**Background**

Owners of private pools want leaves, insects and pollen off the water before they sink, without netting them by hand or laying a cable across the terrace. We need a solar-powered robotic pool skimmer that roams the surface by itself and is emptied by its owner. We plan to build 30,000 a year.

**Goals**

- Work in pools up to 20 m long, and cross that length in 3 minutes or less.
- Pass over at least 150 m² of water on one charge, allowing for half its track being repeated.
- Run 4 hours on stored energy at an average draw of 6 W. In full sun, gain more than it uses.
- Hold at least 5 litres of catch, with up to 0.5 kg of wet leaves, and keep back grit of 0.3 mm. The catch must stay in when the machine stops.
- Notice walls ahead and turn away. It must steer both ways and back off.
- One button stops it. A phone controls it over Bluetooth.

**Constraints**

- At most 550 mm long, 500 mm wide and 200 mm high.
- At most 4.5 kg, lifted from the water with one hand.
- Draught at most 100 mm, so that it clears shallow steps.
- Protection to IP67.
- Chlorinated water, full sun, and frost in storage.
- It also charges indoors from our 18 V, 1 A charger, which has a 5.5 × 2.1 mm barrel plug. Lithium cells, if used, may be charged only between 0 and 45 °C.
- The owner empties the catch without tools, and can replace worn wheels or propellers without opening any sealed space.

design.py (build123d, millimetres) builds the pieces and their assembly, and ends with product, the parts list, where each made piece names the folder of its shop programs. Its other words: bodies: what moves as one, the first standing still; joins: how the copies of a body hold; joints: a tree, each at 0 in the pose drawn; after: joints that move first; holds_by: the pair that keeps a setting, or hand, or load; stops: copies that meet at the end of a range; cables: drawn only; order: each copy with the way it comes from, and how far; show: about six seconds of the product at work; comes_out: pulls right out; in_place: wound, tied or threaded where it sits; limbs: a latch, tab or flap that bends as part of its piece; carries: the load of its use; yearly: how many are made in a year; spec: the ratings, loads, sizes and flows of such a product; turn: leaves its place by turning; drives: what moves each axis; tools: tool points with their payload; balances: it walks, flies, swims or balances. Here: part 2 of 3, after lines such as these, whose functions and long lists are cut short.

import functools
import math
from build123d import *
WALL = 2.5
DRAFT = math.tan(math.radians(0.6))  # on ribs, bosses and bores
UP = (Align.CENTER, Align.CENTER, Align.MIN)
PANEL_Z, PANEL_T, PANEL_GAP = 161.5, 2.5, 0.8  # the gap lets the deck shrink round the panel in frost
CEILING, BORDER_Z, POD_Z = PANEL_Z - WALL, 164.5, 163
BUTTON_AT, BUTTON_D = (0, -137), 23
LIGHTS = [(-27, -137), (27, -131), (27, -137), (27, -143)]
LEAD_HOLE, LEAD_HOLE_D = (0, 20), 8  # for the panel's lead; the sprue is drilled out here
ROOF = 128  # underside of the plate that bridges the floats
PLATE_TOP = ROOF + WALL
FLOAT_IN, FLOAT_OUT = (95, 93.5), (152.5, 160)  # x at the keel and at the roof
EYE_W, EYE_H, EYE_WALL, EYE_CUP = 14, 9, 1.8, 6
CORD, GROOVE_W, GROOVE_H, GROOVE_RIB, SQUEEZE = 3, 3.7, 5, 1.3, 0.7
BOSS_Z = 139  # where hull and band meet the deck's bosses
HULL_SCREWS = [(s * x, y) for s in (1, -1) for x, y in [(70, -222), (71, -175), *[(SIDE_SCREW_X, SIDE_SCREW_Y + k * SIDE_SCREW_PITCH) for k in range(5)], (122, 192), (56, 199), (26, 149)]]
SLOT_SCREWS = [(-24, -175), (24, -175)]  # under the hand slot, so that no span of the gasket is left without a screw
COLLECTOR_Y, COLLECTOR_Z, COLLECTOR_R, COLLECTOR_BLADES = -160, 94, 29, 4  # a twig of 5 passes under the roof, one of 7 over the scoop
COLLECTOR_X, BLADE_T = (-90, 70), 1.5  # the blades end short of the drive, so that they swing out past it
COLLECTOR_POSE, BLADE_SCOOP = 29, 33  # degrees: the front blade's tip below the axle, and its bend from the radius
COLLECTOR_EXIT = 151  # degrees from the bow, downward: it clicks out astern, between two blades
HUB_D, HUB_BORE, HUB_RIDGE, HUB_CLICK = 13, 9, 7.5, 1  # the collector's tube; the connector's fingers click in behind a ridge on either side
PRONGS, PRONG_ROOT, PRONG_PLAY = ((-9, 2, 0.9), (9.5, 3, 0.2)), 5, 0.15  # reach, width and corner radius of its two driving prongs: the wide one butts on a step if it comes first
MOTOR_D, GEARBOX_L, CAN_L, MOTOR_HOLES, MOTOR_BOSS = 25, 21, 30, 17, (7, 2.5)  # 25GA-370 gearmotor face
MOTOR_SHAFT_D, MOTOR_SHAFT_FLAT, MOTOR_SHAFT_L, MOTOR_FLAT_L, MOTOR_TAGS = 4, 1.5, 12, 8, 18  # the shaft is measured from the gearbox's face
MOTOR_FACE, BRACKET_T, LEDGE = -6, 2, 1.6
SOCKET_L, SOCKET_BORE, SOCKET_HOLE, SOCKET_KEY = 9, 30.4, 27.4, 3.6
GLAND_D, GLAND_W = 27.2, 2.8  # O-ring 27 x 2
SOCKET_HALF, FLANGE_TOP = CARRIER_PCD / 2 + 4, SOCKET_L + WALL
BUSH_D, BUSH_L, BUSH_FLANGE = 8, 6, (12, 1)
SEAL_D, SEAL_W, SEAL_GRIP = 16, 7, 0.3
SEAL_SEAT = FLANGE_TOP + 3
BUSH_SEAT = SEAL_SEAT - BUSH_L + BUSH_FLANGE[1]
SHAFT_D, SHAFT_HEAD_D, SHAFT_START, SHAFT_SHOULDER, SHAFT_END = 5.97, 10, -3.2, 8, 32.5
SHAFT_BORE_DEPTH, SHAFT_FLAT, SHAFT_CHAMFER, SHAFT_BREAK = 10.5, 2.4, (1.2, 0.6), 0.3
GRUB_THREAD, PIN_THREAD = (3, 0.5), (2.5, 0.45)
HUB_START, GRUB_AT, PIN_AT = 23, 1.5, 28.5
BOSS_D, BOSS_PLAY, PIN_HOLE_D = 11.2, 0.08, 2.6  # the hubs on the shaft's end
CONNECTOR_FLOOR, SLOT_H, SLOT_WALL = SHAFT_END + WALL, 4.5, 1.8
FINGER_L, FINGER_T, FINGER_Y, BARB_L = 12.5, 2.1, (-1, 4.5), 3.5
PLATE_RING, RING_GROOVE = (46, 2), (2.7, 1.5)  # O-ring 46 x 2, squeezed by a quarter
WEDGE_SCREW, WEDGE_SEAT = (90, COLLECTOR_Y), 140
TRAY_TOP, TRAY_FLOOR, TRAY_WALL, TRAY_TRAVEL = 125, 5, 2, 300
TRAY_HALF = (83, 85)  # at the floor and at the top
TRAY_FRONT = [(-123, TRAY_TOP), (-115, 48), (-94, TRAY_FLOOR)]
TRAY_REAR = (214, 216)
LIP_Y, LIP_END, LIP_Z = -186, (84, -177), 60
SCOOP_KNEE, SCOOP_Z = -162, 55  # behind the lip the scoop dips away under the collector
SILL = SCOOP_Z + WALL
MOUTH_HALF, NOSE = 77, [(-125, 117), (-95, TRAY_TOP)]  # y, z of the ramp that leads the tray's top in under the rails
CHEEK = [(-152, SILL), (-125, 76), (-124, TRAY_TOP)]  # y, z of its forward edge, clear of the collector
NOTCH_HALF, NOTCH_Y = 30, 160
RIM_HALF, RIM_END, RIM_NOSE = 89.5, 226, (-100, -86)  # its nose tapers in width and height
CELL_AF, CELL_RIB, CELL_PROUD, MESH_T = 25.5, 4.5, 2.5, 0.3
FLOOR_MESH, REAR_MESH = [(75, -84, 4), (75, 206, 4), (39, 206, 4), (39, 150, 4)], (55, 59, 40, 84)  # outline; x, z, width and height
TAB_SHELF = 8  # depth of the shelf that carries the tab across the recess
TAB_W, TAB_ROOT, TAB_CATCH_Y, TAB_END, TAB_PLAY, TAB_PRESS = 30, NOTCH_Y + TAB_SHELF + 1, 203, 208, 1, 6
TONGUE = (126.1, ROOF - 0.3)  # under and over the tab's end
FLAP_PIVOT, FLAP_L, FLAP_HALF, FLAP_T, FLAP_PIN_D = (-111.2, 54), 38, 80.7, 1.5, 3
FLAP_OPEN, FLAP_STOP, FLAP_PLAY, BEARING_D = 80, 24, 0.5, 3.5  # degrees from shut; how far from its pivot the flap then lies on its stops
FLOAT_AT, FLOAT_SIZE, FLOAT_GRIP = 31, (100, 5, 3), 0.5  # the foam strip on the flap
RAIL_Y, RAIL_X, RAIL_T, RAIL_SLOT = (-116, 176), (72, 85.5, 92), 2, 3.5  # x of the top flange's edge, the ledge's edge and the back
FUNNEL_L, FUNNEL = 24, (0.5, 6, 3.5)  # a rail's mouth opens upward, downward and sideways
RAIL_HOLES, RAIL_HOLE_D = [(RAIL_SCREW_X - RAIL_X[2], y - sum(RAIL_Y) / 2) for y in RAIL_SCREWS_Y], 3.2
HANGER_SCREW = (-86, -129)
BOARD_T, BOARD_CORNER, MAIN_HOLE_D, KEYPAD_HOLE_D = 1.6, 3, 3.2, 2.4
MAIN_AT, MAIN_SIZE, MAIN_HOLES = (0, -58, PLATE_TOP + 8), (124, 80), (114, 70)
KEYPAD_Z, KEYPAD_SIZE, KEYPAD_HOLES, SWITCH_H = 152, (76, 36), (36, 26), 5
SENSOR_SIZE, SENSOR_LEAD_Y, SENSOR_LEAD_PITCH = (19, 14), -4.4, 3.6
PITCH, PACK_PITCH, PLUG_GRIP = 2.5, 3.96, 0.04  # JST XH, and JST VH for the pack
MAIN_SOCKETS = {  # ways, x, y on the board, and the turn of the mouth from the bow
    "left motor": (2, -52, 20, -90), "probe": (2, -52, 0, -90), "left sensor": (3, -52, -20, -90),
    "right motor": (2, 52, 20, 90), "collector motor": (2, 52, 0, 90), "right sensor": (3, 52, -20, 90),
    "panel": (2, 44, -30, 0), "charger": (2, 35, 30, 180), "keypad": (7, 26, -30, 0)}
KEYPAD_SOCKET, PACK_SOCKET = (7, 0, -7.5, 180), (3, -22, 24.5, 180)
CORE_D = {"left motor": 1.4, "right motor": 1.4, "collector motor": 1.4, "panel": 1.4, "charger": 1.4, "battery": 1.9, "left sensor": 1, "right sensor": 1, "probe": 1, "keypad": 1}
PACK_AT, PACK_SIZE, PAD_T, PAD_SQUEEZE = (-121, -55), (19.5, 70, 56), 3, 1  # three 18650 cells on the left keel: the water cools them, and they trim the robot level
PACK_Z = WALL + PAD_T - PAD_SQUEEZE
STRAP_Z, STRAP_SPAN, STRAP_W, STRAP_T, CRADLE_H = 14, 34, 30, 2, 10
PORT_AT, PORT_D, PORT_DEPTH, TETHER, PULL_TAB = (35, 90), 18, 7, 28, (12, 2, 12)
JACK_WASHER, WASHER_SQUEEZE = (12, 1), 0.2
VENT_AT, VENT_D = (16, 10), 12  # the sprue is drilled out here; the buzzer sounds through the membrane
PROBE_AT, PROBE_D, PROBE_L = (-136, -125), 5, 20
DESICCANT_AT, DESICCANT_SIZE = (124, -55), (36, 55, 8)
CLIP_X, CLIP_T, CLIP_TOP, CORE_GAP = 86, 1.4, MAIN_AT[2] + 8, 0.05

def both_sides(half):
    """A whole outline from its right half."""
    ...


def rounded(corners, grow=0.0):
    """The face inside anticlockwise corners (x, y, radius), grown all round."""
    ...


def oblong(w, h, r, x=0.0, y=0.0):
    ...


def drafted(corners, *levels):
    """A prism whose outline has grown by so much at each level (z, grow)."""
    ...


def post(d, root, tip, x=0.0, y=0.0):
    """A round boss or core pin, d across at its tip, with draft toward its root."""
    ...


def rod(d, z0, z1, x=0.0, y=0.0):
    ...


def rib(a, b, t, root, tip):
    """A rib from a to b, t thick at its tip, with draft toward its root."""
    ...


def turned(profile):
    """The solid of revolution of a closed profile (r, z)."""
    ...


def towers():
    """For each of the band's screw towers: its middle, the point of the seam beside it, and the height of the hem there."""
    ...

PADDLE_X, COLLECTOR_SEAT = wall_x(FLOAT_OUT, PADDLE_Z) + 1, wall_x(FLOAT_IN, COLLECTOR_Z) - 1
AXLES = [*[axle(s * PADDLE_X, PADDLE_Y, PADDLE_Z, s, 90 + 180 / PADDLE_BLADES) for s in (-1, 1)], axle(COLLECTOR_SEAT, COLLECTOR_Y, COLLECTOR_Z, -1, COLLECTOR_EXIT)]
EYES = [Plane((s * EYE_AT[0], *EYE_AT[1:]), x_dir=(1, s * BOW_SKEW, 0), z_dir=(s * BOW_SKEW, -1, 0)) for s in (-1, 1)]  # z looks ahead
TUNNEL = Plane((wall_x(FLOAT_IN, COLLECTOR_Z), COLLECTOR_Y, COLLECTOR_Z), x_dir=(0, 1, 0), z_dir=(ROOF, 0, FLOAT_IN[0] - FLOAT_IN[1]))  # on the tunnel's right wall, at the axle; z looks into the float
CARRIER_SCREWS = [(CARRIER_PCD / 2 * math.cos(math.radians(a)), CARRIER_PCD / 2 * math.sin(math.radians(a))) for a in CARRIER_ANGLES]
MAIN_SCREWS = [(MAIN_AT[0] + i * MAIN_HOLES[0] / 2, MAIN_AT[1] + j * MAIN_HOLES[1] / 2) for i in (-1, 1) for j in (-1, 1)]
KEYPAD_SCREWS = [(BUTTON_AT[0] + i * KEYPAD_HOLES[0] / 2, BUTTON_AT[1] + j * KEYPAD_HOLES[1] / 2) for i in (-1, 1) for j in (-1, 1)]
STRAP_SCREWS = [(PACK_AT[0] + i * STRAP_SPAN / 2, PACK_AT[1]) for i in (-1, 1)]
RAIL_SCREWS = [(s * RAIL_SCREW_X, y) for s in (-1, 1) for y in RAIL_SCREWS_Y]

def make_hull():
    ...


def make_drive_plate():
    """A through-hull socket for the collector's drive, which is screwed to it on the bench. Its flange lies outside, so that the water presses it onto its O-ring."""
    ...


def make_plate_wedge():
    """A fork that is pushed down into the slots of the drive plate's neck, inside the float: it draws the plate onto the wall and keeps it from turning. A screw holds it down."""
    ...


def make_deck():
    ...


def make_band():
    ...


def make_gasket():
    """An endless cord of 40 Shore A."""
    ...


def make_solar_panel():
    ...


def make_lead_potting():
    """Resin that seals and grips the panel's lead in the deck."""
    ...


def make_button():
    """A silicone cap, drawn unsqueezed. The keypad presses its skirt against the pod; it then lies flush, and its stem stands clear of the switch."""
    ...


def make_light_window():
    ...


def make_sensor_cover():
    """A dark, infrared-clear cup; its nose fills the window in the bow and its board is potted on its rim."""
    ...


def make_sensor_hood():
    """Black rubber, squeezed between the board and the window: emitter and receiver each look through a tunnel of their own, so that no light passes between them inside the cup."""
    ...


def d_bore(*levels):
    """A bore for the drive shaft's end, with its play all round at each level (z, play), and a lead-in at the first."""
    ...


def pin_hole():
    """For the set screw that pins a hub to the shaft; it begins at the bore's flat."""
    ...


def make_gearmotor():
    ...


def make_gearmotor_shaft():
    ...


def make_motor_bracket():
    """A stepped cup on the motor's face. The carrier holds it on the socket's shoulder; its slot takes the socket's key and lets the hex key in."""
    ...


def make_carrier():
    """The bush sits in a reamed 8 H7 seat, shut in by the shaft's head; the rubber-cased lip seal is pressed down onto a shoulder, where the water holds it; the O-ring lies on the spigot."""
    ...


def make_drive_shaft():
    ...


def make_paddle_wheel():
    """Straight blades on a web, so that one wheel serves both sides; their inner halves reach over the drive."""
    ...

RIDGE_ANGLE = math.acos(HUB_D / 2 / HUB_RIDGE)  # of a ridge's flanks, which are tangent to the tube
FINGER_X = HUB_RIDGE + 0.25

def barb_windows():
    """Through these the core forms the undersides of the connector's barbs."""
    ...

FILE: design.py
def make_large_connector():
    """Pinned to the drive shaft like a paddle wheel. The collector's two prongs slide into its stepped slot, which carries the torque and takes them one way round only.
    Two fingers spring over the tube's ridges with about 40 N and draw it home; their flanks are too steep for it to stay half way."""
    (front, narrow), (back, wide) = [(y, w / 2 + PRONG_PLAY) for y, w, _ in PRONGS]
    top, step, crest = CONNECTOR_FLOOR + FINGER_L, 0.8 - PRONG_ROOT, HUB_RIDGE - HUB_CLICK + 0.05
    run, nip = (FINGER_X - crest) / math.tan(RIDGE_ANGLE), HUB_CLICK / math.tan(RIDGE_ANGLE) + 0.05
    with BuildPart() as finger:
        add(rib((FINGER_X + FINGER_T / 2 - 0.05, FINGER_Y[0]), (FINGER_X + FINGER_T / 2 - 0.05, FINGER_Y[1]), FINGER_T, CONNECTOR_FLOOR, top))
        with BuildSketch(Plane.XY.offset(top - BARB_L)):
            Polygon((FINGER_X, nip - run), (FINGER_X + 1, nip - run), (FINGER_X + 1, nip + 0.3 + run), (FINGER_X, nip + 0.3 + run), (crest, nip + 0.3), (crest, nip), align=None)
        extrude(amount=BARB_L, taper=0.6)
    with BuildPart() as connector:
        add(post(BOSS_D, SHAFT_END, HUB_START))
        edge = FINGER_X + FINGER_T + 0.3
        add(drafted(both_sides([(4, front - 2.4, 2), (edge, -5, 3), (edge, back, 2)]), (SHAFT_END, -0.03), (CONNECTOR_FLOOR, 0)))
        add(drafted(both_sides([(narrow + SLOT_WALL, front - 2, 2), (wide + SLOT_WALL, step, 5), (wide + SLOT_WALL + 0.4, back - 0.1, 0.3)]), (CONNECTOR_FLOOR, 0.05), (CONNECTOR_FLOOR + SLOT_H, 0)))
        with BuildSketch(Plane.XY.offset(CONNECTOR_FLOOR)):
            Polygon(*both_sides([(narrow, front - 0.1), (narrow, step), (wide, step), (wide, back - 1.2), (wide + 1.8, back + 0.6)]), align=None)
        extrude(amount=SLOT_H, taper=-0.6, mode=Mode.SUBTRACT)
        add([finger.part, finger.part.mirror(Plane.YZ)])
        add(barb_windows(), mode=Mode.SUBTRACT)
        add(d_bore((HUB_START, BOSS_PLAY + 0.09), (SHAFT_END + 0.3, BOSS_PLAY)), mode=Mode.SUBTRACT)
        add(pin_hole(), mode=Mode.SUBTRACT)
    return connector.part


COLLECTOR_ENDS = [COLLECTOR_SEAT - x for x in reversed(COLLECTOR_X)]  # along its drive's axle
COLLECTOR_MIDDLE = sum(COLLECTOR_ENDS) / 2


def make_collector():
    """Four scooped blades on a tube; all of it thickens toward the middle, where the mould parts."""
    (near, far), middle, tube = COLLECTOR_ENDS, COLLECTOR_MIDDLE, CONNECTOR_FLOOR + SLOT_H + 0.5
    grow, reach = DRAFT * (far - middle), COLLECTOR_R - BLADE_T
    on_blade = lambda r: Vector(r, 0).rotate(Axis.Z, -math.degrees(math.asin(r / reach * math.sin(math.radians(BLADE_SCOOP)))))
    spine = Edge.make_three_point_arc(on_blade(HUB_D / 2 - 0.7), on_blade(reach / 2), on_blade(reach))
    with BuildPart() as blade:
        for z, t in ((near, BLADE_T), (middle, BLADE_T + 2 * grow), (far, BLADE_T)):
            with BuildSketch(Plane.XY.offset(z)):
                SlotArc(spine, t)
        loft(ruled=True)
        add(post(34, near - 1, CONNECTOR_FLOOR + FINGER_L + 2), mode=Mode.SUBTRACT)  # room for the large connector
    with BuildPart() as collector:
        with PolarLocations(0, COLLECTOR_BLADES, start_angle=90 + COLLECTOR_EXIT - COLLECTOR_POSE + BLADE_SCOOP):
            add(blade.part)
        add(turned([(0, tube), (HUB_D / 2 - 0.1, tube), (HUB_D / 2 + grow, middle), (HUB_D / 2, far), (0, far)]))
        for z, apex in ((tube, HUB_RIDGE - 0.08), (middle, HUB_RIDGE - 0.08 + 1.16 * DRAFT * (middle - tube))):
            with BuildSketch(Plane.XY.offset(z)):
                flank = [(apex - 2.4, -2.4 / math.tan(RIDGE_ANGLE)), (apex, 0), (apex - 2.4, 2.4 / math.tan(RIDGE_ANGLE))]
                Polygon(*both_sides(flank), align=None)
        loft(ruled=True)
        for tip, width, r in PRONGS:
            foot, side = CONNECTOR_FLOOR + 0.5, sorted([(width / 2, tip, r), (width / 2, math.copysign(PRONG_ROOT, tip), 0.2)])
            add(drafted(both_sides(side), (foot, 0), (middle, DRAFT * (middle - foot))))
        add(turned([(0, tube), (HUB_BORE / 2, tube), (HUB_BORE / 2 - grow, middle - 1), (0, middle - 1)]), mode=Mode.SUBTRACT)
        add(turned([(0, far), (HUB_BORE / 2 + 0.3, far), (HUB_BORE / 2, far - 0.4), (HUB_BORE / 2 - grow, middle + 1), (0, middle + 1)]), mode=Mode.SUBTRACT)
    return collector.part


def make_small_connector():
    """The idler pivot. It lies on the tunnel's left wall and hangs on one screw; x runs from its back along the axle."""
    y, z = HANGER_SCREW[1] - COLLECTOR_Y, ROOF - COLLECTOR_Z
    stub, screw = HUB_BORE / 2 - 0.2, HANGER_SCREW[0] + FLOAT_IN[1]
    with BuildPart() as connector:
        with BuildSketch(Plane.YZ):
            add(rounded([(-7.5, -7.5, 7.4), (7.5, -7.5, 7.4), (7.5, 17, 8), (y + 7, z - 7, 4), (y + 7, z, 0.5), (-7.5, z, 0.5)]))
        extrude(amount=WALL)
        add(Rot(0, 90, 0) * turned([(0, WALL), (stub, WALL), (stub - 0.04, WALL + 3.5), (stub - 1.2, WALL + 5.5), (0, WALL + 5.5)]))
        add(Rot(0, 90, 0) * post(4, 0, WALL + 3.6), mode=Mode.SUBTRACT)
        with BuildSketch(Plane.XZ.offset(-y)):
            Polygon((1, z - 2.5), (screw + 4.5, z - 2.4), (screw + 4.5, z - 0.1), (WALL, z), (1, z), align=None)
        extrude(amount=6, both=True)
        with BuildSketch(Plane.XY.offset(z)):
            SlotCenterPoint((screw + 5, y), (screw, y), 3.2)
        extrude(amount=-3, mode=Mode.SUBTRACT)
    return connector.part


# ---------------------------------------------------------------- Tray

def tray_body(depth, top=TRAY_TOP):
    """The bin, so far under its outer face, with the recess for the tab in its after wall."""
    half = lambda z: TRAY_HALF[0] + (TRAY_HALF[1] - TRAY_HALF[0]) * (z - TRAY_FLOOR) / (TRAY_TOP - TRAY_FLOOR) - depth
    (y0, z0), (y1, z1), (y2, z2) = TRAY_FRONT
    over = 20  # the profile is drawn past the top
    lean = (TRAY_REAR[1] - TRAY_REAR[0]) / (TRAY_TOP - TRAY_FLOOR)
    side = [(y0 + (y0 - y1) * over / (z0 - z1), z0 + over, 3), (y1, z1, 12), (y2, z2, 6), (TRAY_REAR[0], TRAY_FLOOR, 4), (TRAY_REAR[1] + lean * over, z0 + over, 3)]
    with BuildPart() as body:
        with BuildSketch(Plane.YZ):
            add(rounded(side, -depth))
        extrude(amount=TRAY_HALF[1] + 5, both=True)
        with BuildSketch(Plane.XZ):
            Polygon(*both_sides([(half(0), 0), (half(top), top)]), align=None)
        extrude(amount=300, both=True, mode=Mode.INTERSECT)
        flanks = body.faces().sort_by(Axis.X)
        fillet([e for f in (flanks[0], flanks[-1]) for e in f.edges() if e.center().Z < top - 1], 3 - depth)
        add(drafted(oblong(2 * NOTCH_HALF, 100, 6, 0, NOTCH_Y + 50), (0, 2 + depth), (TRAY_TOP + 5, depth - 0.08)), mode=Mode.SUBTRACT)
    return body.part


def cheek_x(z):
    return MOUTH_HALF - (TRAY_TOP - z) * math.tan(math.radians(1))


def mouth_body(grow, foot):
    """The way from the scoop into the bin, from that height up, grown to either side."""
    outline = both_sides([(cheek_x(z) + grow, z) for z in (foot, TRAY_TOP + 1)])
    return Solid.extrude(Face(Wire.make_polygon([(x, SCOOP_KNEE, z) for x, z in outline])), (0, TRAY_FRONT[1][0] - SCOOP_KNEE + 6, 0))


def across(side, half):
    """A side profile (y, z), drawn out to either side."""
    return Solid.extrude(Face(Wire.make_polygon([(-half, y, z) for y, z in side])), (2 * half, 0, 0))


def over_scoop(rise, end, half):
    """The room over the scoop's underside, lifted by so much, from far ahead to that y."""
    floor = [(LIP_Y - half, LIP_Z), (LIP_Y - 1, LIP_Z), (SCOOP_KNEE, SCOOP_Z), (end, SCOOP_Z)]
    return across([*[(y, z + rise) for y, z in floor], (end, TRAY_TOP + 1), (LIP_Y - half, TRAY_TOP + 1)], half)


def over_nose(half):
    return across([(CHEEK[0][0], NOSE[0][1]), *NOSE, (NOSE[1][0], TRAY_TOP + 1), (CHEEK[0][0], TRAY_TOP + 1)], half)


def flap_shut():
    """Degrees that the flap leans forward when its top edge meets the mouth's jambs."""
    (y0, z0), (y1, z1), _ = TRAY_FRONT
    slope = math.atan2(y1 - y0, z0 - z1)
    jamb = (FLAP_PIVOT[0] - y0) * math.cos(slope) + (FLAP_PIVOT[1] - z0) * math.sin(slope) - TRAY_WALL  # from the pivot
    return math.degrees(slope + math.asin((jamb - FLAP_T / 2) / FLAP_L))


FLAP_PLACE = Pos(0, *FLAP_PIVOT) * Rot(flap_shut(), 0, 0)
FLAP_WALL = TRAY_HALF[0] + (TRAY_HALF[1] - TRAY_HALF[0]) * (FLAP_PIVOT[1] - TRAY_FLOOR) / (TRAY_TOP - TRAY_FLOOR)  # x of the tray's outer face at the pivot
REAR_FACE = Plane((0, TRAY_REAR[0] - TRAY_WALL, TRAY_FLOOR), x_dir=(-1, 0, 0), z_dir=(0, TRAY_TOP - TRAY_FLOOR, TRAY_REAR[0] - TRAY_REAR[1]))  # inside the after wall; z looks aft
MESH_PLACES = [Pos(0, 0, TRAY_FLOOR + TRAY_WALL - MESH_T), *[REAR_FACE.location * Pos(s * REAR_MESH[0], REAR_MESH[1] - TRAY_FLOOR) for s in (-1, 1)]]
TAB_Z, TAB_TOP = TRAY_TOP - WALL, PLATE_TOP - 0.2
TAB_UNDERSIDE = [(NOTCH_Y - 1, TAB_Z), (TAB_CATCH_Y - 17.5, TAB_Z), (TAB_CATCH_Y - 8.5, TONGUE[0] - 0.2), (TAB_END, TONGUE[0])]
TAB_PROFILE = [*TAB_UNDERSIDE, (TAB_END, TONGUE[1]), (TAB_CATCH_Y, TONGUE[1]), (TAB_CATCH_Y, TAB_TOP), (TAB_CATCH_Y - 5, TAB_TOP), (TAB_CATCH_Y - 18, TRAY_TOP), (NOTCH_Y - 1, TRAY_TOP)]
TAB_STOP, HANDLE_Y = TONGUE[0] - (TAB_END - TAB_ROOT) * math.tan(math.radians(TAB_PRESS)), TAB_END - 4


def handle(low, high):
    """The bar across the recess, between two depths under its top. It dips in the middle, where it stops the tab."""
    sections = []
    for y in (HANDLE_Y, RIM_END):
        dip = TAB_STOP - DRAFT * (y - HANDLE_Y)
        top = both_sides([(TAB_W / 2 + 3, dip), (TAB_W / 2 + 9, TRAY_TOP), (NOTCH_HALF + 1, TRAY_TOP)][::-1])
        sections.append(Wire.make_polygon([*[(x, y, z - high) for x, z in top], *[(x, y, z - low) for x, z in reversed(top)]]))
    return Solid.make_loft(sections, ruled=True)


def make_floor_mesh():
    with BuildPart() as mesh:
        extrude(rounded(both_sides(FLOOR_MESH)), amount=MESH_T)
    return mesh.part


STERN_MESH = oblong(*REAR_MESH[2:], 4)


def make_stern_mesh():
    with BuildPart() as mesh:
        extrude(rounded(STERN_MESH), amount=MESH_T)
    return mesh.part


def floor_cells():
    """The honeycomb's openings under the floor mesh."""
    with BuildSketch() as cells:
        with Locations((0, 56)):
            with HexLocations((CELL_AF + CELL_RIB) / 2, 7, 11):
                RegularPolygon(CELL_AF / 2, 6, major_radius=False)
        add(rounded(both_sides(FLOOR_MESH), -3), mode=Mode.INTERSECT)
    return [f for f in cells.faces() if f.area > 60]


@functools.cache
def make_tray():
    rim_z, back = ROOF - RAIL_T - RAIL_SLOT, TRAY_FRONT[1][0]
    with BuildPart() as cheeks:  # they lead the water from the scoop to the mouth
        add(across([*CHEEK, (TRAY_FRONT[0][0] + 1, TRAY_TOP), (back + 0.3, SCOOP_Z), (CHEEK[0][0], SCOOP_Z)], RIM_HALF))
        add([mouth_body(TRAY_WALL, SCOOP_Z)], mode=Mode.INTERSECT)
        add([mouth_body(0, SCOOP_Z - 1)], mode=Mode.SUBTRACT)
    with BuildPart() as scoop:  # under the collector
        with BuildSketch(Plane.XY.offset(SCOOP_Z)) as outline:
            with BuildLine():
                ThreePointArc((-LIP_END[0], LIP_END[1]), (0, LIP_Y), LIP_END)
                Polyline(*both_sides([LIP_END, (cheek_x(SCOOP_Z) + TRAY_WALL, CHEEK[0][0]), (cheek_x(SCOOP_Z) + TRAY_WALL, back + 0.3)]))
            make_face()
            fillet(outline.vertices().group_by(Axis.Y)[0], 3)
        extrude(amount=LIP_Z + WALL - SCOOP_Z)
        add(over_scoop(0, 0, RIM_HALF), mode=Mode.INTERSECT)
        add(over_scoop(WALL, 0, RIM_HALF), mode=Mode.SUBTRACT)
    with BuildPart() as rim:  # it runs in the rails and stops on their ends
        with BuildSketch(Plane.XY.offset(rim_z)):
            Polygon(*both_sides([(TRAY_HALF[1] - 1, RIM_NOSE[0]), (RIM_HALF, RIM_NOSE[1]), (RIM_HALF, RAIL_Y[1]), (RAIL_X[2], RAIL_Y[1]), (RAIL_X[2], TRAY_REAR[1] + 2), (NOTCH_HALF + 14, RIM_END)]), align=None)
            add(rounded(oblong(2 * NOTCH_HALF, 100, 6, 0, NOTCH_Y + 50), 0.6), mode=Mode.SUBTRACT)
        extrude(amount=TRAY_TOP - rim_z)
        add(across([(RIM_NOSE[0] - 1, rim_z), (RIM_NOSE[1] - 2, rim_z), (RIM_NOSE[0] - 1, rim_z + 0.9)], RAIL_X[2]), mode=Mode.SUBTRACT)
    stop = (FLAP_PLACE * Rot(-FLAP_OPEN, 0, 0) * Pos(0, FLAP_T / 2, FLAP_STOP)).position
    with BuildPart() as tray:
        add(tray_body(0))
        add(drafted(both_sides(FLOOR_MESH), (TRAY_FLOOR - CELL_PROUD, 1), (TRAY_FLOOR + 0.2, 2.4)))  # deepens the honeycomb
        add([scoop.part, cheeks.part, rim.part])
        add([handle(WALL, 0), rib((-TAB_W / 2 - 2, RIM_END - 1.2), (TAB_W / 2 + 2, RIM_END - 1.2), 1.8, TAB_STOP - 1.5, TAB_STOP - 14)])
        add(tray_body(TRAY_WALL, TRAY_TOP + 1), mode=Mode.SUBTRACT)
        # tab: its barb catches in the hull and its tongue lies under the roof; a thumb presses the ramp until the tongue meets the handle
        with BuildSketch(Plane.YZ):
            Polygon(*TAB_PROFILE, align=None)
        extrude(amount=TAB_W / 2, both=True)
        # the shelf stiffens the recess's wall, which takes the tab's thrust when a full tray hangs on the barb
        add(drafted(both_sides([(NOTCH_HALF + 1, NOTCH_Y - 1, 7), (NOTCH_HALF + 1, NOTCH_Y + TAB_SHELF, 0.5)]), (TAB_Z, 0), (TRAY_TOP, 0)))
        # mouth, nose, and the flap's bearings and stops
        add([mouth_body(0, SILL), over_nose(RAIL_X[2])], mode=Mode.SUBTRACT)
        with BuildSketch(Plane.YZ):
            with Locations(FLAP_PIVOT):
                Circle(BEARING_D / 2)
        extrude(amount=RIM_HALF, both=True, mode=Mode.SUBTRACT)
        add([rib((s * (FLAP_HALF - 3), stop.Y + 0.5), (s * (TRAY_HALF[0] - 1), stop.Y + 0.5), 1, TRAY_FLOOR + 1, stop.Z) for s in (-1, 1)])
        # openings, and the meshes that are moulded in over them
        extrude([Pos(0, 0, TRAY_FLOOR - CELL_PROUD) * f for f in floor_cells()], amount=CELL_PROUD + TRAY_WALL, taper=0.8, mode=Mode.SUBTRACT)
        for place in MESH_PLACES[1:]:
            with BuildSketch(Plane(place).offset(-1)):
                with GridLocations(0, (REAR_MESH[3] - 3) / 3, 1, 3):
                    RectangleRounded(REAR_MESH[2] - 6, (REAR_MESH[3] - 3) / 3 - CELL_RIB, 2)
            extrude(amount=TRAY_WALL + 2, mode=Mode.SUBTRACT)
        add([place * mesh for place, mesh in zip(MESH_PLACES, (make_floor_mesh(), make_stern_mesh(), make_stern_mesh()))], mode=Mode.SUBTRACT)
    return tray.part


def make_flap():
    """A floating weir, hinged at the sill. At rest it floats with its edge 5 over the water and keeps the catch in, and water that runs back shuts it on the jambs;
    under way the flow lays it astern, and the surface runs in over its edge, 6 deep. A hand bows it to spring its pins in."""
    length, width, depth = FLOAT_SIZE
    pocket = oblong(length - 2 * FLOAT_GRIP, width - 2 * FLOAT_GRIP, 1, 0, -FLOAT_AT)
    with BuildPart() as flap:
        with BuildSketch(Plane.XZ):
            add(rounded(both_sides([(FLAP_HALF, 0, 0.5), (FLAP_HALF, FLAP_L, 2)])))
        extrude(amount=FLAP_T / 2, both=True)
        with BuildSketch(Plane.YZ):
            Circle(FLAP_PIN_D / 2)
        extrude(amount=FLAP_WALL, both=True)
        for s in (-1, 1):  # collars inside the tray's walls
            with BuildSketch(Plane.YZ.offset(s * (FLAP_WALL - TRAY_WALL - FLAP_PLAY))):
                Circle(FLAP_PIN_D / 2 + 0.6)
            extrude(amount=-s * 1.5)
        add(Rot(-90, 0, 0) * drafted(pocket, (0, 1.05), (FLAP_T / 2 + depth, 1)).cut(drafted(pocket, (FLAP_T / 2, 0), (FLAP_T / 2 + depth, 0.03))))
    return flap.part


FLOAT_STRIP = oblong(*FLOAT_SIZE[:2], 1.5)


def make_flap_float():
    """Closed-cell foam, squeezed into the pocket on the flap's after face."""
    with BuildPart() as strip:
        extrude(rounded(FLOAT_STRIP), amount=FLOAT_SIZE[2])
    return strip.part


def make_rail():
    """A channel with a funnel at either end, so that one moulding serves both sides."""
    half, inner = (RAIL_Y[1] - RAIL_Y[0]) / 2, -RAIL_T
    with BuildPart() as rail:
        for y, mouth in ((-half, 1), (FUNNEL_L - half, 0), (half - FUNNEL_L, 0), (half, 1)):
            up, down, aside = [mouth * size for size in FUNNEL]
            flange, ledge, floor = RAIL_X[0] - RAIL_X[2] + 10 * mouth, RAIL_X[1] - RAIL_X[2] + aside, -RAIL_T - RAIL_SLOT - down
            with BuildSketch(Plane.XZ.offset(y)):
                Polygon((flange, DRAFT * flange), (flange, up - RAIL_T - DRAFT * (flange - inner)), (inner, up - RAIL_T), (inner, floor), (ledge, floor + DRAFT * (ledge - inner)),
                        (ledge, floor - RAIL_T - DRAFT * ledge), (0, floor - RAIL_T), (0, 0), align=None)
        loft(ruled=True)
        add([rod(RAIL_HOLE_D, -RAIL_T, 0, *at) for at in RAIL_HOLES], mode=Mode.SUBTRACT)
    return rail.part


# ---------------------------------------------------------------- Electrics

def board(size, holes=None, hole_d=0.0):
    with BuildPart() as bare:
        with BuildSketch():
            RectangleRounded(*size, BOARD_CORNER)
            if holes:
                with GridLocations(*holes, 2, 2):
                    Circle(hole_d / 2, mode=Mode.SUBTRACT)
        extrude(amount=BOARD_T)
    return bare.part


def make_main_board():
    with BuildPart() as main:
        add(board(MAIN_SIZE, MAIN_HOLES, MAIN_HOLE_D))
        add([rod(1.7, 0, BOARD_T, PACK_SOCKET[1] + k * PACK_PITCH, PACK_SOCKET[2]) for k in (-1, 0, 1)], mode=Mode.SUBTRACT)  # for the pack socket's posts
    return main.part


def make_keypad_board():
    return board(KEYPAD_SIZE, KEYPAD_HOLES, KEYPAD_HOLE_D)


def make_sensor_board():
    return board(SENSOR_SIZE)


def make_socket(ways):
    """JST XH side-entry header: the pins stand on y = 0, the mouth looks to -y, and two slots key the plug."""
    w = (ways - 1) * PITCH + 4.9
    with BuildPart() as socket:
        with Locations((0, -5.7, 0)):
            Box(w, 7, 6.1, align=UP)
        with Locations((0, -6.7, 0.9)):
            Box(w - 1.6, 5, 4.2, align=UP, mode=Mode.SUBTRACT)
        with Locations(*[(s * (w / 2 - 2.2), -7.2, 5) for s in (-1, 1)]):
            Box(1.2, 4, 2, align=UP, mode=Mode.SUBTRACT)
        with GridLocations(PITCH, 0, ways, 1):
            with Locations((0, -1, 0)):
                Box(0.64, 2.64, 3.4, align=UP)
    return socket.part


def make_plug(ways):
    w = (ways - 1) * PITCH + 4.9
    with BuildPart() as plug:
        with Locations((0, -8, 0.9)):
            Box(w - 1.6 + PLUG_GRIP, 7.6, 4.2, align=UP)
        with Locations(*[(s * (w / 2 - 2.2), -8.7, 5) for s in (-1, 1)]):
            Box(1, 6.2, 0.9, align=UP)
    return plug.part


def pack_posts(y0, y1, w=1.14):
    return [Solid.make_box(w, y1 - y0, 1.14, Plane((k * PACK_PITCH - w / 2, y0, 3.8))) for k in (-1, 0, 1)]


def make_pack_socket():
    """JST VH side-entry header: three square posts through a wafer, and a tongue that keys and locks the plug."""
    with BuildPart() as socket:
        with Locations((0, -5.6, 0)):
            Box(3 * PACK_PITCH, 3.2, 8.5, align=UP)
        with Locations((0, -10.3, 7.5)):
            Box(2 * PACK_PITCH + 1.8, 6.2, 1, align=UP)
        add(pack_posts(-14.9, 0.57))
        with GridLocations(PACK_PITCH, 0, 3, 1):
            Box(1.14, 1.14, 7.6)
    return socket.part


def make_pack_plug():
    with BuildPart() as plug:
        with Locations((0, -13.7, 1)):
            Box(3 * PACK_PITCH, 13, 6.5, align=UP)
        with Locations((0, -15.5, 7.5)):
            Box(6, 2, 2.2, align=UP)
        with Locations((0, -13.7, 8.5)):
            Box(6, 11, 1.2, align=UP)
        add(pack_posts(-15.5, -7.2, 1.14 - PLUG_GRIP), mode=Mode.SUBTRACT)
    return plug.part


def make_battery_pack():
    with BuildPart() as pack:
        Box(*PACK_SIZE, align=UP)
        fillet(pack.edges().filter_by(Axis.Y), 8)
    return pack.part


PAD = oblong(PACK_SIZE[0] - 4, PACK_SIZE[1] - 6, 3)


def make_battery_pad():
    with BuildPart() as pad:
        extrude(rounded(PAD), amount=PAD_T)
    return pad.part


def under_strap(grow, half):
    """The room under the strap's arch, grown all round; z = 0 is the underside of its feet."""
    top, side = PACK_Z + PACK_SIZE[2] - STRAP_Z, PACK_SIZE[0] / 2 + 0.1
    arch = rounded(both_sides([(side + 1.7 * DRAFT * (top + 10), -10, 1), (side, top, 7)]), grow)
    return Solid.extrude(Plane.XZ.offset(-half) * arch, (0, -2 * half, 0))


def make_battery_strap():
    """A saddle that presses the pack onto its pad."""
    outline = oblong(STRAP_SPAN + 9, STRAP_W, 3)
    with BuildPart() as strap:
        add([drafted(outline, (0, 0), (STRAP_T, -0.03)), under_strap(STRAP_T, STRAP_W)])
        add(drafted(outline, (0, 0), (PACK_SIZE[2], -0.015 * PACK_SIZE[2])), mode=Mode.INTERSECT)
        add([under_strap(0, STRAP_W), *[rod(3.2, 0, STRAP_T, i * STRAP_SPAN / 2) for i in (-1, 1)]], mode=Mode.SUBTRACT)
    return strap.part


def make_charge_socket():
    with BuildPart() as socket:
        add([rod(JACK_WASHER[0], 0, 2), rod(8, -8, 0), rod(6.5, -13, -8)])
        add(rod(5.7, -7, 2).cut(rod(2, -7, 0.5)), mode=Mode.SUBTRACT)  # 5.5 x 2.1 barrel
    return socket.part


def make_socket_washer():
    with BuildPart() as washer:
        add(rod(JACK_WASHER[0], 0, JACK_WASHER[1]).cut(rod(8, 0, JACK_WASHER[1])))
    return washer.part


def make_port_plug():
    """A hollow silicone stopper that seals the charging well, on a tether with a peg. Two fingers peel it out by the tab that hangs from its edge; z = 0 is the tunnel's roof."""
    r = PORT_D / 2
    with BuildPart() as plug:
        with BuildSketch():
            Circle(r + 2)
            SlotCenterPoint((0, TETHER / 2), (0, TETHER), 7)
        extrude(amount=-1.5)
        add(turned([(0, 0), (r + 0.4, 0), (r + 0.4, 4), (r - 0.3, 5), (r - 1.8, 5), (r - 2, 0.5), (0, 0.5)]))
        add(drafted(oblong(*PULL_TAB[:2], 0.8, 0, 0.5 - r), (-PULL_TAB[2], -0.1), (-1, 0.1)))
        add(turned([(0, 0), (1.35, 0), (1.3, 6), (0.8, 7), (0, 7)]).moved(Pos(0, TETHER)))
    return plug.part


def make_probe():
    with BuildPart() as probe:
        Cylinder(PROBE_D / 2, PROBE_L, align=UP)
    return probe.part


def make_vent():
    with BuildPart() as vent:
        Cylinder(VENT_D / 2 + 4, 0.4, align=UP)
    return vent.part


def make_desiccant():
    with BuildPart() as bag:
        Box(*DESICCANT_SIZE, align=UP)
        fillet(bag.edges(), 3)
    return bag.part


# ---------------------------------------------------------------- Standard parts

def make_bush():
    with BuildPart() as bush:
        add([rod(BUSH_FLANGE[0], 0, BUSH_FLANGE[1]), rod(BUSH_D, BUSH_FLANGE[1] - BUSH_L, 0)])
        add(rod(6.02, -BUSH_L, BUSH_L), mode=Mode.SUBTRACT)
    return bush.part


def make_lip_seal():
    r, h = 3, SEAL_D / 2 - 3
    shell = [(0.93, 0), (1, 0.1), (1, 0.9), (0.93, 1), (0.76, 1), (0.72, 0.95), (0.72, 0.28)]
    lip = [(0.3, 0.28), (0.25, 0.42), (0.3, 0.56), (0.3, 0.76), (0.36, 0.8), (0.36, 0.88), (0.3, 0.95), (0.23, 0.95), (-0.02, 0.72), (0.205, 0.28), (0.22, 0)]
    with BuildPart() as seal:
        add(turned([*[(r + a * h, b * SEAL_W) for a, b in shell], *[(r + a * SEAL_W, b * SEAL_W) for a, b in lip]]))
    return seal.part


def make_o_ring(bore, cord):
    with BuildPart() as o_ring:
        Torus((bore + cord) / 2, cord / 2)
    return o_ring.part


def make_pan_screw(d, length, head_d, head_h, point):
    """A cross-recessed pan head screw; point: the length and end diameter of its tip."""
    with BuildPart() as screw:
        add(turned([(0, -length), (point[1] / 2, -length), (d / 2, point[0] - length), (d / 2, 0), (head_d / 2, 0), (head_d / 2, 0.55 * head_h), (0.33 * head_d, head_h), (0, head_h)]))
        with Locations((0, 0, head_h)):
            Box(d, 0.22 * d, head_h, mode=Mode.SUBTRACT)
            Box(0.22 * d, d, head_h, mode=Mode.SUBTRACT)
    return screw.part


def make_tapping_screw(d, length):
    return make_pan_screw(d, length, 1.89 * d, 0.83 * d, (0.8 * d, 0.2 * d))


def make_set_screw(d, length, key):
    with BuildPart() as screw:
        add(turned([(0, -length), (0.38 * d, -length), (d / 2, 0.12 * d - length), (d / 2, 0), (0, 0)]))
        with BuildSketch():
            RegularPolygon(key / 2, 6, major_radius=False)
        extrude(amount=-0.39 * length, mode=Mode.SUBTRACT)
    return screw.part


def make_socket_nut():
    with BuildPart() as nut:
        with BuildSketch():
            RegularPolygon(6.5, 6, major_radius=False)
            Circle(4, mode=Mode.SUBTRACT)
        extrude(amount=4)
    return nut.part


# ---------------------------------------------------------------- Assembly

DOWN = Rot(180, 0, 0)  # for screws that go in from below
DRIVES = [frame.location for frame in AXLES]
PINNED = Pos(0, BOSS_D / 2, PIN_AT) * Rot(-90, 0, 0)
KEYPAD = Pos(*BUTTON_AT, KEYPAD_Z)
JACK_PLACE = Pos(*PORT_AT, ROOF + PORT_DEPTH - JACK_WASHER[1] + WASHER_SQUEEZE) * DOWN
on_main = lambda x, y, turn: Pos(MAIN_AT) * Pos(x, y, BOARD_T) * Rot(0, 0, turn)
SOCKETS = {name: (ways, on_main(*place)) for name, (ways, *place) in MAIN_SOCKETS.items()}
PACK_PLACE = on_main(*PACK_SOCKET[1:])
SOCKETS["keypad end"] = (KEYPAD_SOCKET[0], KEYPAD * Pos(*KEYPAD_SOCKET[1:3]) * Rot(0, 0, KEYPAD_SOCKET[3]) * Rot(0, 180, 0))
WAYS = (2, 3, 7)
with_ways = lambda n: [place for ways, place in SOCKETS.values() if ways == n]

if __name__ == "__main__":
    gearmotor, gearmotor_shaft, bracket, carrier, drive_shaft = make_gearmotor(), make_gearmotor_shaft(), make_motor_bracket(), make_carrier(), make_drive_shaft()
    bush, lip_seal, o_ring, paddle_wheel = make_bush(), make_lip_seal(), make_o_ring(27, 2), make_paddle_wheel()
    light_window, sensor_cover, sensor_board, stern_mesh, rail = make_light_window(), make_sensor_cover(), make_sensor_board(), make_stern_mesh(), make_rail()
    sensor_hood = make_sensor_hood()
    housing_screw, fitting_screw, keypad_screw = [make_tapping_screw(*size) for size in ((3.5, 16), (2.9, 9.5), (2.2, 6.5))]
    motor_screw, grub_screw, wheel_screw = make_pan_screw(3, 5, 5.6, 2.4, (0.36, 2.3)), make_set_screw(3, 4, 1.5), make_set_screw(2.5, 8, 1.3)
    sockets, plugs = {n: make_socket(n) for n in WAYS}, {n: make_plug(n) for n in WAYS}
    assembly = Compound(children=[
        Location() * make_hull(),  # Hull-1
        Location() * make_drive_plate(),  # Drive plate-1
        TUNNEL.location * Pos(0, 0, PLATE_RING[1] / 2 - RING_GROOVE[1]) * make_o_ring(*PLATE_RING),  # Plate ring-1
        Location() * make_plate_wedge(),  # Plate wedge-1
        Pos(*WEDGE_SCREW, WEDGE_SEAT + 2.2) * fitting_screw,  # Wedge screw-1
        Location() * make_deck(),  # Deck-1
        Location() * make_band(),  # Band-1
        Pos(0, 0, PLATE_TOP + CORD / 2) * make_gasket(),  # Gasket-1
        Pos(0, 0, PANEL_Z) * make_solar_panel(),  # Solar panel-1
        Pos(*LEAD_HOLE, CEILING) * make_lead_potting(),  # Lead potting-1
        Pos(*BUTTON_AT, POD_Z) * make_button(),  # Button-1
        *[Pos(*at, POD_Z - WALL) * light_window for at in LIGHTS],  # Light window
        *[eye.location * sensor_cover for eye in EYES],  # Sensor cover
        *[eye.location * Pos(0, 0, -EYE_WALL - EYE_CUP - BOARD_T) * sensor_board for eye in EYES],  # Sensor board
        *[eye.location * Pos(0, 0, -EYE_WALL - EYE_CUP) * sensor_hood for eye in EYES],  # Sensor hood
        *[drive * Pos(0, 0, MOTOR_FACE) * gearmotor for drive in DRIVES],  # Gearmotor
        *[drive * Pos(0, 0, MOTOR_FACE) * gearmotor_shaft for drive in DRIVES],  # Gearmotor shaft
        *[drive * bracket for drive in DRIVES],  # Motor bracket
        *[drive * Pos(s * MOTOR_HOLES / 2, 0, MOTOR_FACE + BRACKET_T) * motor_screw for drive in DRIVES for s in (-1, 1)],  # Motor screw
        *[drive * drive_shaft for drive in DRIVES],  # Drive shaft
        *[drive * Pos(0, MOTOR_SHAFT_FLAT + 4, GRUB_AT) * Rot(-90, 0, 0) * grub_screw for drive in DRIVES],  # Grub screw
        *[drive * carrier for drive in DRIVES],  # Carrier
        *[drive * Pos(0, 0, BUSH_SEAT) * DOWN * bush for drive in DRIVES],  # Bush
        *[drive * Pos(0, 0, SEAL_SEAT) * lip_seal for drive in DRIVES],  # Lip seal
        *[drive * Pos(0, 0, SOCKET_L - GLAND_W + 1) * o_ring for drive in DRIVES],  # O-ring
        *[drive * Pos(*at, FLANGE_TOP) * fitting_screw for drive in DRIVES for at in CARRIER_SCREWS],  # Carrier screw
        *[drive * paddle_wheel for drive in DRIVES[:2]],  # Paddle wheel
        *[drive * PINNED * wheel_screw for drive in DRIVES[:2]],  # Wheel screw
        DRIVES[2] * make_large_connector(),  # Large connector-1
        DRIVES[2] * PINNED * wheel_screw,  # Coupling screw-1
        DRIVES[2] * make_collector(),  # Collector-1
        Pos(-FLOAT_IN[1], COLLECTOR_Y, COLLECTOR_Z) * make_small_connector(),  # Small connector-1
        Pos(*HANGER_SCREW, ROOF - 2.45) * DOWN * fitting_screw,  # Connector screw-1
        *[Pos(s * RAIL_X[2], sum(RAIL_Y) / 2, ROOF) * Rot(0, 0, 90 - 90 * s) * rail for s in (-1, 1)],  # Rail
        *[Pos(*at, ROOF - RAIL_T + 0.12) * DOWN * fitting_screw for at in RAIL_SCREWS],  # Rail screw
        Location() * make_tray(),  # Tray-1
        MESH_PLACES[0] * make_floor_mesh(),  # Floor mesh-1
        *[place * stern_mesh for place in MESH_PLACES[1:]],  # Stern mesh
        FLAP_PLACE * make_flap(),  # Flap-1
        FLAP_PLACE * Pos(0, FLAP_T / 2, FLOAT_AT) * Rot(-90, 0, 0) * make_flap_float(),  # Flap float-1
        Pos(MAIN_AT) * make_main_board(),  # Main board-1
        *[Pos(*at, MAIN_AT[2] + BOARD_T) * fitting_screw for at in MAIN_SCREWS],  # Board screw
        KEYPAD * make_keypad_board(),  # Keypad board-1
        *[Pos(*at, KEYPAD_Z) * DOWN * keypad_screw for at in KEYPAD_SCREWS],  # Keypad screw
        *[place * sockets[2] for place in with_ways(2)],  # Socket 2-way
        *[place * sockets[3] for place in with_ways(3)],  # Socket 3-way

        *[place * sockets[7] for place in with_ways(7)],  # Socket 7-way
        *[place * plugs[2] for place in with_ways(2)],  # Plug 2-way
        *[place * plugs[3] for place in with_ways(3)],  # Plug 3-way
        *[place * plugs[7] for place in with_ways(7)],  # Plug 7-way
        PACK_PLACE * make_pack_socket(),  # Pack socket-1
        PACK_PLACE * make_pack_plug(),  # Pack plug-1
        Pos(*PACK_AT, WALL) * make_battery_pad(),  # Battery pad-1
        Pos(*PACK_AT, PACK_Z) * make_battery_pack(),  # Battery pack-1
        Pos(*PACK_AT, STRAP_Z) * make_battery_strap(),  # Battery strap-1
        *[Pos(*at, STRAP_Z + STRAP_T) * fitting_screw for at in STRAP_SCREWS],  # Strap screw
        JACK_PLACE * make_charge_socket(),  # Charge socket-1
        JACK_PLACE * DOWN * make_socket_washer(),  # Socket washer-1
        Pos(*PORT_AT, ROOF + PORT_DEPTH + WALL) * make_socket_nut(),  # Socket nut-1
        Pos(*PORT_AT, ROOF) * make_port_plug(),  # Port plug-1
        Pos(*PROBE_AT, WALL - 0.8) * make_probe(),  # Water probe-1
        Pos(*VENT_AT, PLATE_TOP) * make_vent(),  # Vent-1
        Pos(*DESICCANT_AT, WALL) * make_desiccant(),  # Desiccant-1
        *[Pos(*at, BOSS_Z - WALL) * DOWN * housing_screw for at in HULL_SCREWS],  # Hull screw
        *[Pos(*at, ROOF) * DOWN * fitting_screw for at in SLOT_SCREWS],  # Slot screw
        *[Pos(*at, BOSS_Z - WALL) * DOWN * housing_screw for at, _, _ in towers()],  # Band screw
    ])


# ---------------------------------------------------------------- Product

MOTOR = "geared DC motor 25GA-370, 12 V 2 W, 35:1, 170 rpm free, 0.08 N m at 130 rpm, stall 0.3 N m at 1.2 A"
BLUE, BLACK, NAVY = "#5b7f95 plastic", "#1c1c1c plastic", "#141c2b plastic"
X, Y, Z = Vector(1, 0, 0), Vector(0, 1, 0), Vector(0, 0, 1)


def made(name, material, finish, **more):
    return {name: {"folder": name.lower().replace(" ", "_"), "material": material, "finish": finish, **more}}


def bought(name, what, material, finish, grams=None, **more):
    return {name: {"bought": what, "material": material, "finish": finish, **({"grams": grams} if grams else {}), **more}}


def screws(name, size, grade=316):
    return {name: {"bought": size, "material": f"stainless steel {grade}", "finish": "stainless steel"}}


def tapped(d, pitch, a, b):
    return {"male": False, "d": d, "pitch": pitch, "from": a, "to": b}


def copies(name, count, first=1):
    return [f"{name}-{k}" for k in range(first, first + count)]


def put(names, way, travel):
    return {"put": names if isinstance(names, list) else [names], "from": list(way), "travel": travel}


def moved(name, *path):
    return {"put": [name], "path": [list(move) for move in path]}


def socket_copy(kind, name):
    ways = SOCKETS[name][0]
    return f"{kind} {ways}-way-{[n for n in SOCKETS if SOCKETS[n][0] == ways].index(name) + 1}"


def contacts(name):
    """Where each core leaves that plug, and which way."""
    (ways, place), pitch, back = (SOCKETS[name], PITCH, (-11.8, 3)) if name in SOCKETS else ((3, PACK_PLACE), PACK_PITCH, (-20.2, 4.4))
    frame = Plane(place)
    return [(frame.from_local_coords(((k - (ways - 1) / 2) * pitch, *back)), -frame.y_dir) for k in range(ways)]


def lead(name, way, ends):
    """The cores from a plug to their terminals; on the way they run side by side."""
    cores, d = [], CORE_D[name]
    for k, (start, end) in enumerate(zip(contacts(name), ends)):
        through, across = [start], None
        for at, along in way:
            along = Vector(along).normalized()
            across = Z.cross(along).normalized() if abs(along.Z) < 0.99 else across
            through.append((Vector(at) + across * ((k - (len(ends) - 1) / 2) * (d + CORE_GAP)), along))
        colour = "red" if k == 0 else "black" if k == len(ends) - 1 else "yellow"
        cores.append({"d": d, "finish": f"{colour} rubber", "through": [["frame", list(Vector(at)), list(Vector(along))] for at, along in (*through, end)]})
    return cores


def fork(name):
    (first, along), (last, _) = contacts(name)[0], contacts(name)[-1]
    return Vector(along.X * CLIP_X, (first.Y + last.Y) / 2, first.Z), along


def side_by_side(at, step, count, along):
    return [(Vector(at) + step * (k - (count - 1) / 2), along) for k in range(count)]


def drive_steps(n):
    """A drive is built aside, from the motor outward; the collector's is screwed to its plate there."""
    out, flat = AXLES[n - 1].z_dir, AXLES[n - 1].y_dir
    plate = [put("Drive plate-1", -out, 75), put(copies("Carrier screw", 3, 7), out, 15), put("Plate ring-1", -out, 70)] if n == 3 else []
    return [{"group": f"carrier {n}", "steps": [{"put": [f"Carrier-{n}"]}, put(f"Bush-{n}", -out, 15), put(f"Lip seal-{n}", out, 15), put(f"O-ring-{n}", -out, 15)]},
            {"group": f"drive {n}", "steps": [{"put": [f"Gearmotor-{n}", f"Gearmotor shaft-{n}"]}, put(f"Motor bracket-{n}", out, 20), put(copies("Motor screw", 2, 2 * n - 1), out, 20),
                                              put(f"Drive shaft-{n}", out, 20), put(f"Grub screw-{n}", flat, 20), put(f"@carrier {n}", out, 38), *plate]}]


TERMINALS = MOTOR_FACE - GEARBOX_L - CAN_L - 2  # along a drive's axle
CAPS = [frame.from_local_coords((0, 0, TERMINALS)) for frame in AXLES]
SIDES = ((-1, "left"), (1, "right"))
TURNING = lambda n: [f"Gearmotor shaft-{n}", f"Drive shaft-{n}", f"Grub screw-{n}"]
EXIT = AXLES[2].y_dir
PIVOT = Vector(COLLECTOR_X[0] + 1, COLLECTOR_Y, COLLECTOR_Z)

product = {
    "name": "Solar pool skimmer",
    "yearly": 30000,
    "pieces": {
        **made("Hull", "ASA", BLUE), **made("Deck", "ASA", BLUE), **made("Drive plate", "ASA", BLUE), **made("Plate wedge", "ASA", BLUE), **made("Band", "PP", BLACK),
        **made("Gasket", "silicone", "white rubber"), **made("Button", "silicone", "#2e2e30 rubber"), **made("Port plug", "silicone", "black rubber"),
        **made("Light window", "PC", "#2f7475 plastic"), **made("Sensor cover", "PC", "#1d2733 plastic"), **made("Sensor hood", "rubber EPDM", "black rubber"),
        **made("Motor bracket", "PA6-GF30", BLACK), **made("Carrier", "PP-GF30", BLACK),  # a pool pump's grade, which bears chlorinated water
        **made("Drive shaft", "stainless steel 316", "stainless steel", threads=[tapped(*GRUB_THREAD, [0, SHAFT_HEAD_D / 2, GRUB_AT], [0, MOTOR_SHAFT_D / 2, GRUB_AT]), tapped(*PIN_THREAD, [0, SHAFT_FLAT, PIN_AT], [0, -SHAFT_D / 2, PIN_AT])]),
        **made("Paddle wheel", "PP", NAVY), **made("Collector", "PP", NAVY), **made("Large connector", "acetal (POM)", NAVY), **made("Small connector", "acetal (POM)", NAVY),
        **made("Tray", "PP", NAVY), **made("Flap", "PP", NAVY, flexible=True), **made("Flap float", "foam", "dark grey foam"), **made("Rail", "ASA", BLACK),
        **made("Floor mesh", "fabric", "light grey fabric"), **made("Stern mesh", "fabric", "light grey fabric"),  # woven polyester with 0.2 mm openings, drawn as a plain sheet
        **made("Battery strap", "PP", BLACK), **made("Battery pad", "foam", "dark grey foam"),
        **made("Main board", "FR4", "green"), **made("Keypad board", "FR4", "green"), **made("Sensor board", "FR4", "green"),
        **bought("Solar panel", "solar panel 16 V 16 W, 28 cells, ETFE laminate on glass-epoxy, routed to outline, backed with 1 mm adhesive foam", "FR4", "#141414 matt plastic", 540),
        **bought("Lead potting", "polyurethane potting resin", "polyurethane", "black plastic", 0.15),
        **bought("Gearmotor", MOTOR, "steel", "zinc steel", 90, threads=[tapped(3, 0.5, [s * MOTOR_HOLES / 2, 0, 0], [s * MOTOR_HOLES / 2, 0, -4]) for s in (-1, 1)]),
        **bought("Gearmotor shaft", MOTOR, "steel", "steel", 1.2),
        **bought("Bush", "flanged plain bush 6 x 8 x 6, flange 12, plastic", "filled pa6 with solid lubricant", "dark grey plastic", 0.28),
        **bought("Lip seal", "rotary shaft seal 6 x 16 x 7, type A, fkm", "rubber FKM", "black rubber", 2.7),  # greased, with a stainless spring
        **bought("O-ring", "ORING 27x2", "rubber EPDM", "black rubber"), **bought("Plate ring", "ORING 46x2", "rubber EPDM", "black rubber"),
        **bought("Battery pack", "lithium-ion battery pack 3S1P 18650, 10.8 V 2.55 Ah, with protection board and thermistor", "lithium-ion cells in PVC sleeve", "#1670c8 plastic", 150),
        **bought("Charge socket", "sealed DC power jack 5.5 x 2.1, IP67 unmated, 24 V 3 A, M8 x 1", "brass", "nickel", 4, threads=[{"male": True, "d": 8, "pitch": 1, "from": [0, 0, 0], "to": [0, 0, -8]}]),
        **bought("Socket washer", "flat sealing washer 8 x 12 x 1", "rubber EPDM", "black rubber", 0.07), **bought("Socket nut", "ISO4035 M8x1", "brass", "nickel"),
        **bought("Water probe", "NTC thermistor probe 10k, 5 x 20 sleeve", "stainless steel 304", "stainless steel", 2),
        **bought("Vent", "self-adhesive vent patch 20 mm, microporous membrane on polyester backing", "PET", "white plastic", 0.1),
        **bought("Desiccant", "silica gel sachet 10 g, self-adhesive", "silica gel in paper", "white paper", 11),
        **{k: v for n in WAYS for k, v in bought(f"Socket {n}-way", f"JST XH header S{n}B-XH-A, 3 A", "PA6", "white plastic", 0.15 * n).items()},
        **{k: v for n in WAYS for k, v in bought(f"Plug {n}-way", f"JST XH plug XHP-{n} with crimp contacts, 3 A", "PA6", "white plastic", 0.12 * n).items()},
        **bought("Pack socket", "JST VH header B3PS-VH, 10 A", "PA6", "white plastic", 1), **bought("Pack plug", "JST VH plug VHR-3N with crimp contacts, 10 A", "PA6", "white plastic", 1.2),
        **screws("Hull screw", "TAPPING 3.5x16"), **screws("Band screw", "TAPPING 3.5x16"), **screws("Carrier screw", "TAPPING 2.9x9.5"), **screws("Rail screw", "TAPPING 2.9x9.5"),
        **screws("Connector screw", "TAPPING 2.9x9.5"), **screws("Strap screw", "TAPPING 2.9x9.5"), **screws("Board screw", "TAPPING 2.9x9.5"), **screws("Slot screw", "TAPPING 2.9x9.5"),
        **screws("Wedge screw", "TAPPING 2.9x9.5"), **screws("Keypad screw", "TAPPING 2.2x6.5"), **screws("Motor screw", "ISO7045 M3x5"), **screws("Grub screw", "ISO4026 M3x4"),
        **screws("Wheel screw", "ISO4026 M2.5x8", 304), **screws("Coupling screw", "ISO4026 M2.5x8", 304),
    },
    "bodies": {
        "frame": ["Hull-1"],
        "left wheel": [*TURNING(1), "Paddle wheel-1", "Wheel screw-1"],
        "right wheel": [*TURNING(2), "Paddle wheel-2", "Wheel screw-2"],
        "collector wheel": [*TURNING(3), "Large connector-1", "Coupling screw-1", "Collector-1"],
        "filter tray": ["Tray-1", "Floor mesh-1", *copies("Stern mesh", 2)],
        "weir": ["Flap-1", "Flap float-1"],
        "port seal": ["Port plug-1"],
    },
    "joins": [
        ["Solar panel-1", "Deck-1", "glue"], ["Water probe-1", "Hull-1", "glue"], ["Vent-1", "Hull-1", "glue"],
        ["Desiccant-1", "Hull-1", "glue"], ["Battery pad-1", "Hull-1", "glue"], ["Lead potting-1", "Deck-1", "glue"],
        *[[window, "Deck-1", "glue"] for window in copies("Light window", 4)],
        *[join for n in (1, 2) for join in ([f"Sensor cover-{n}", "Hull-1", "glue"], [f"Sensor board-{n}", f"Sensor cover-{n}", "glue"])],
        *[[f"{part}-{n}", f"Carrier-{n}", "press"] for n in (1, 2, 3) for part in ("Bush", "Lip seal")],
        # thread sealant locks every machine screw of the drives
        *[[screw, f"Drive shaft-{n}", "glue"] for n, pin in enumerate((*copies("Wheel screw", 2), "Coupling screw-1"), 1) for screw in (pin, f"Grub screw-{n}")],
        *[[screw, f"Gearmotor-{n}", "glue"] for n in (1, 2, 3) for screw in copies("Motor screw", 2, 2 * n - 1)],
        ["Collector-1", "Large connector-1", "snap"], ["Flap float-1", "Flap-1", "press"],
        *[["Tray-1", mesh, "overmould"] for mesh in ("Floor mesh-1", *copies("Stern mesh", 2))],
        *[[socket_copy("Socket", name), "Main board-1" if name in MAIN_SOCKETS else "Keypad board-1", "solder"] for name in SOCKETS],
        # the plugs are held by their contacts and a detent, the pack's by a latch
        *[[socket_copy("Plug", name), socket_copy("Socket", name), "press"] for name in SOCKETS],
        ["Pack socket-1", "Main board-1", "solder"], ["Pack plug-1", "Pack socket-1", "press"],
    ],
    "joints": [
        {"name": "left paddle", "type": "hinge", "on": "frame", "moves": "left wheel", "at": list(AXLES[0].origin), "axis": [1, 0, 0]},
        {"name": "right paddle", "type": "hinge", "on": "frame", "moves": "right wheel", "at": list(AXLES[1].origin), "axis": [1, 0, 0]},
        {"name": "collector", "type": "hinge", "on": "frame", "moves": "collector wheel", "at": list(AXLES[2].origin), "axis": [1, 0, 0]},
        {"name": "tray", "type": "slide", "on": "frame", "moves": "filter tray", "at": [0, 0, TRAY_TOP], "axis": [0, 1, 0], "range": [0, TRAY_TRAVEL], "comes_out": True, "after": {"tab": -TAB_PRESS}},
        {"name": "flap", "type": "hinge", "on": "filter tray", "moves": "weir", "at": [0, *FLAP_PIVOT], "axis": [-1, 0, 0], "range": [0, FLAP_OPEN], "holds_by": "load"},
        {"name": "plug", "type": "slide", "on": "frame", "moves": "port seal", "at": [*PORT_AT, ROOF], "axis": [0, 0, -1], "range": [0, ROOF], "comes_out": True,
         "after": {"tab": -TAB_PRESS, "tray": TRAY_TRAVEL}, "holds_by": ["Port plug-1", "Hull-1"]},  # pulled for the indoor charger, it swings aside on its tether
    ],
    "limbs": [{"name": "tab", "of": "Tray-1", "box": [[-TAB_W / 2 - 1, TAB_ROOT, TAB_Z - 0.2], [TAB_W / 2 + 1, TAB_END + 1, PLATE_TOP + 1]], "at": [0, TAB_ROOT, TAB_Z + WALL / 2], "axis": [1, 0, 0], "range": [-TAB_PRESS, 0]}],
    "stops": [{"joint": "tray", "at": 0, "between": ["Tray-1", "Rail-1"]}, {"joint": "plug", "at": 0, "between": ["Port plug-1", "Hull-1"]},
              *[{"joint": "flap", "at": at, "between": ["Flap-1", "Tray-1"]} for at in (0, FLAP_OPEN)]],
    # On the pack's 10.8 V the paddles make 120 to 140 rpm and drive it at about 0.14 m/s; the collector is pulsed down to half that speed.
    "drives": [{"joint": joint, "by": [f"Gearmotor-{n}", f"Gearmotor shaft-{n}"], "rated": 0.08, "peak": 0.27, "speed": 720, "brake": False} for n, joint in enumerate(("left paddle", "right paddle", "collector"), 1)],
    "tools": [{"on": "Tray-1", "at": [0, 50, TRAY_FLOOR + TRAY_WALL], "payload_kg": 0.5}],
    "balances": True,  # it swims level, with the water 83 over its keels
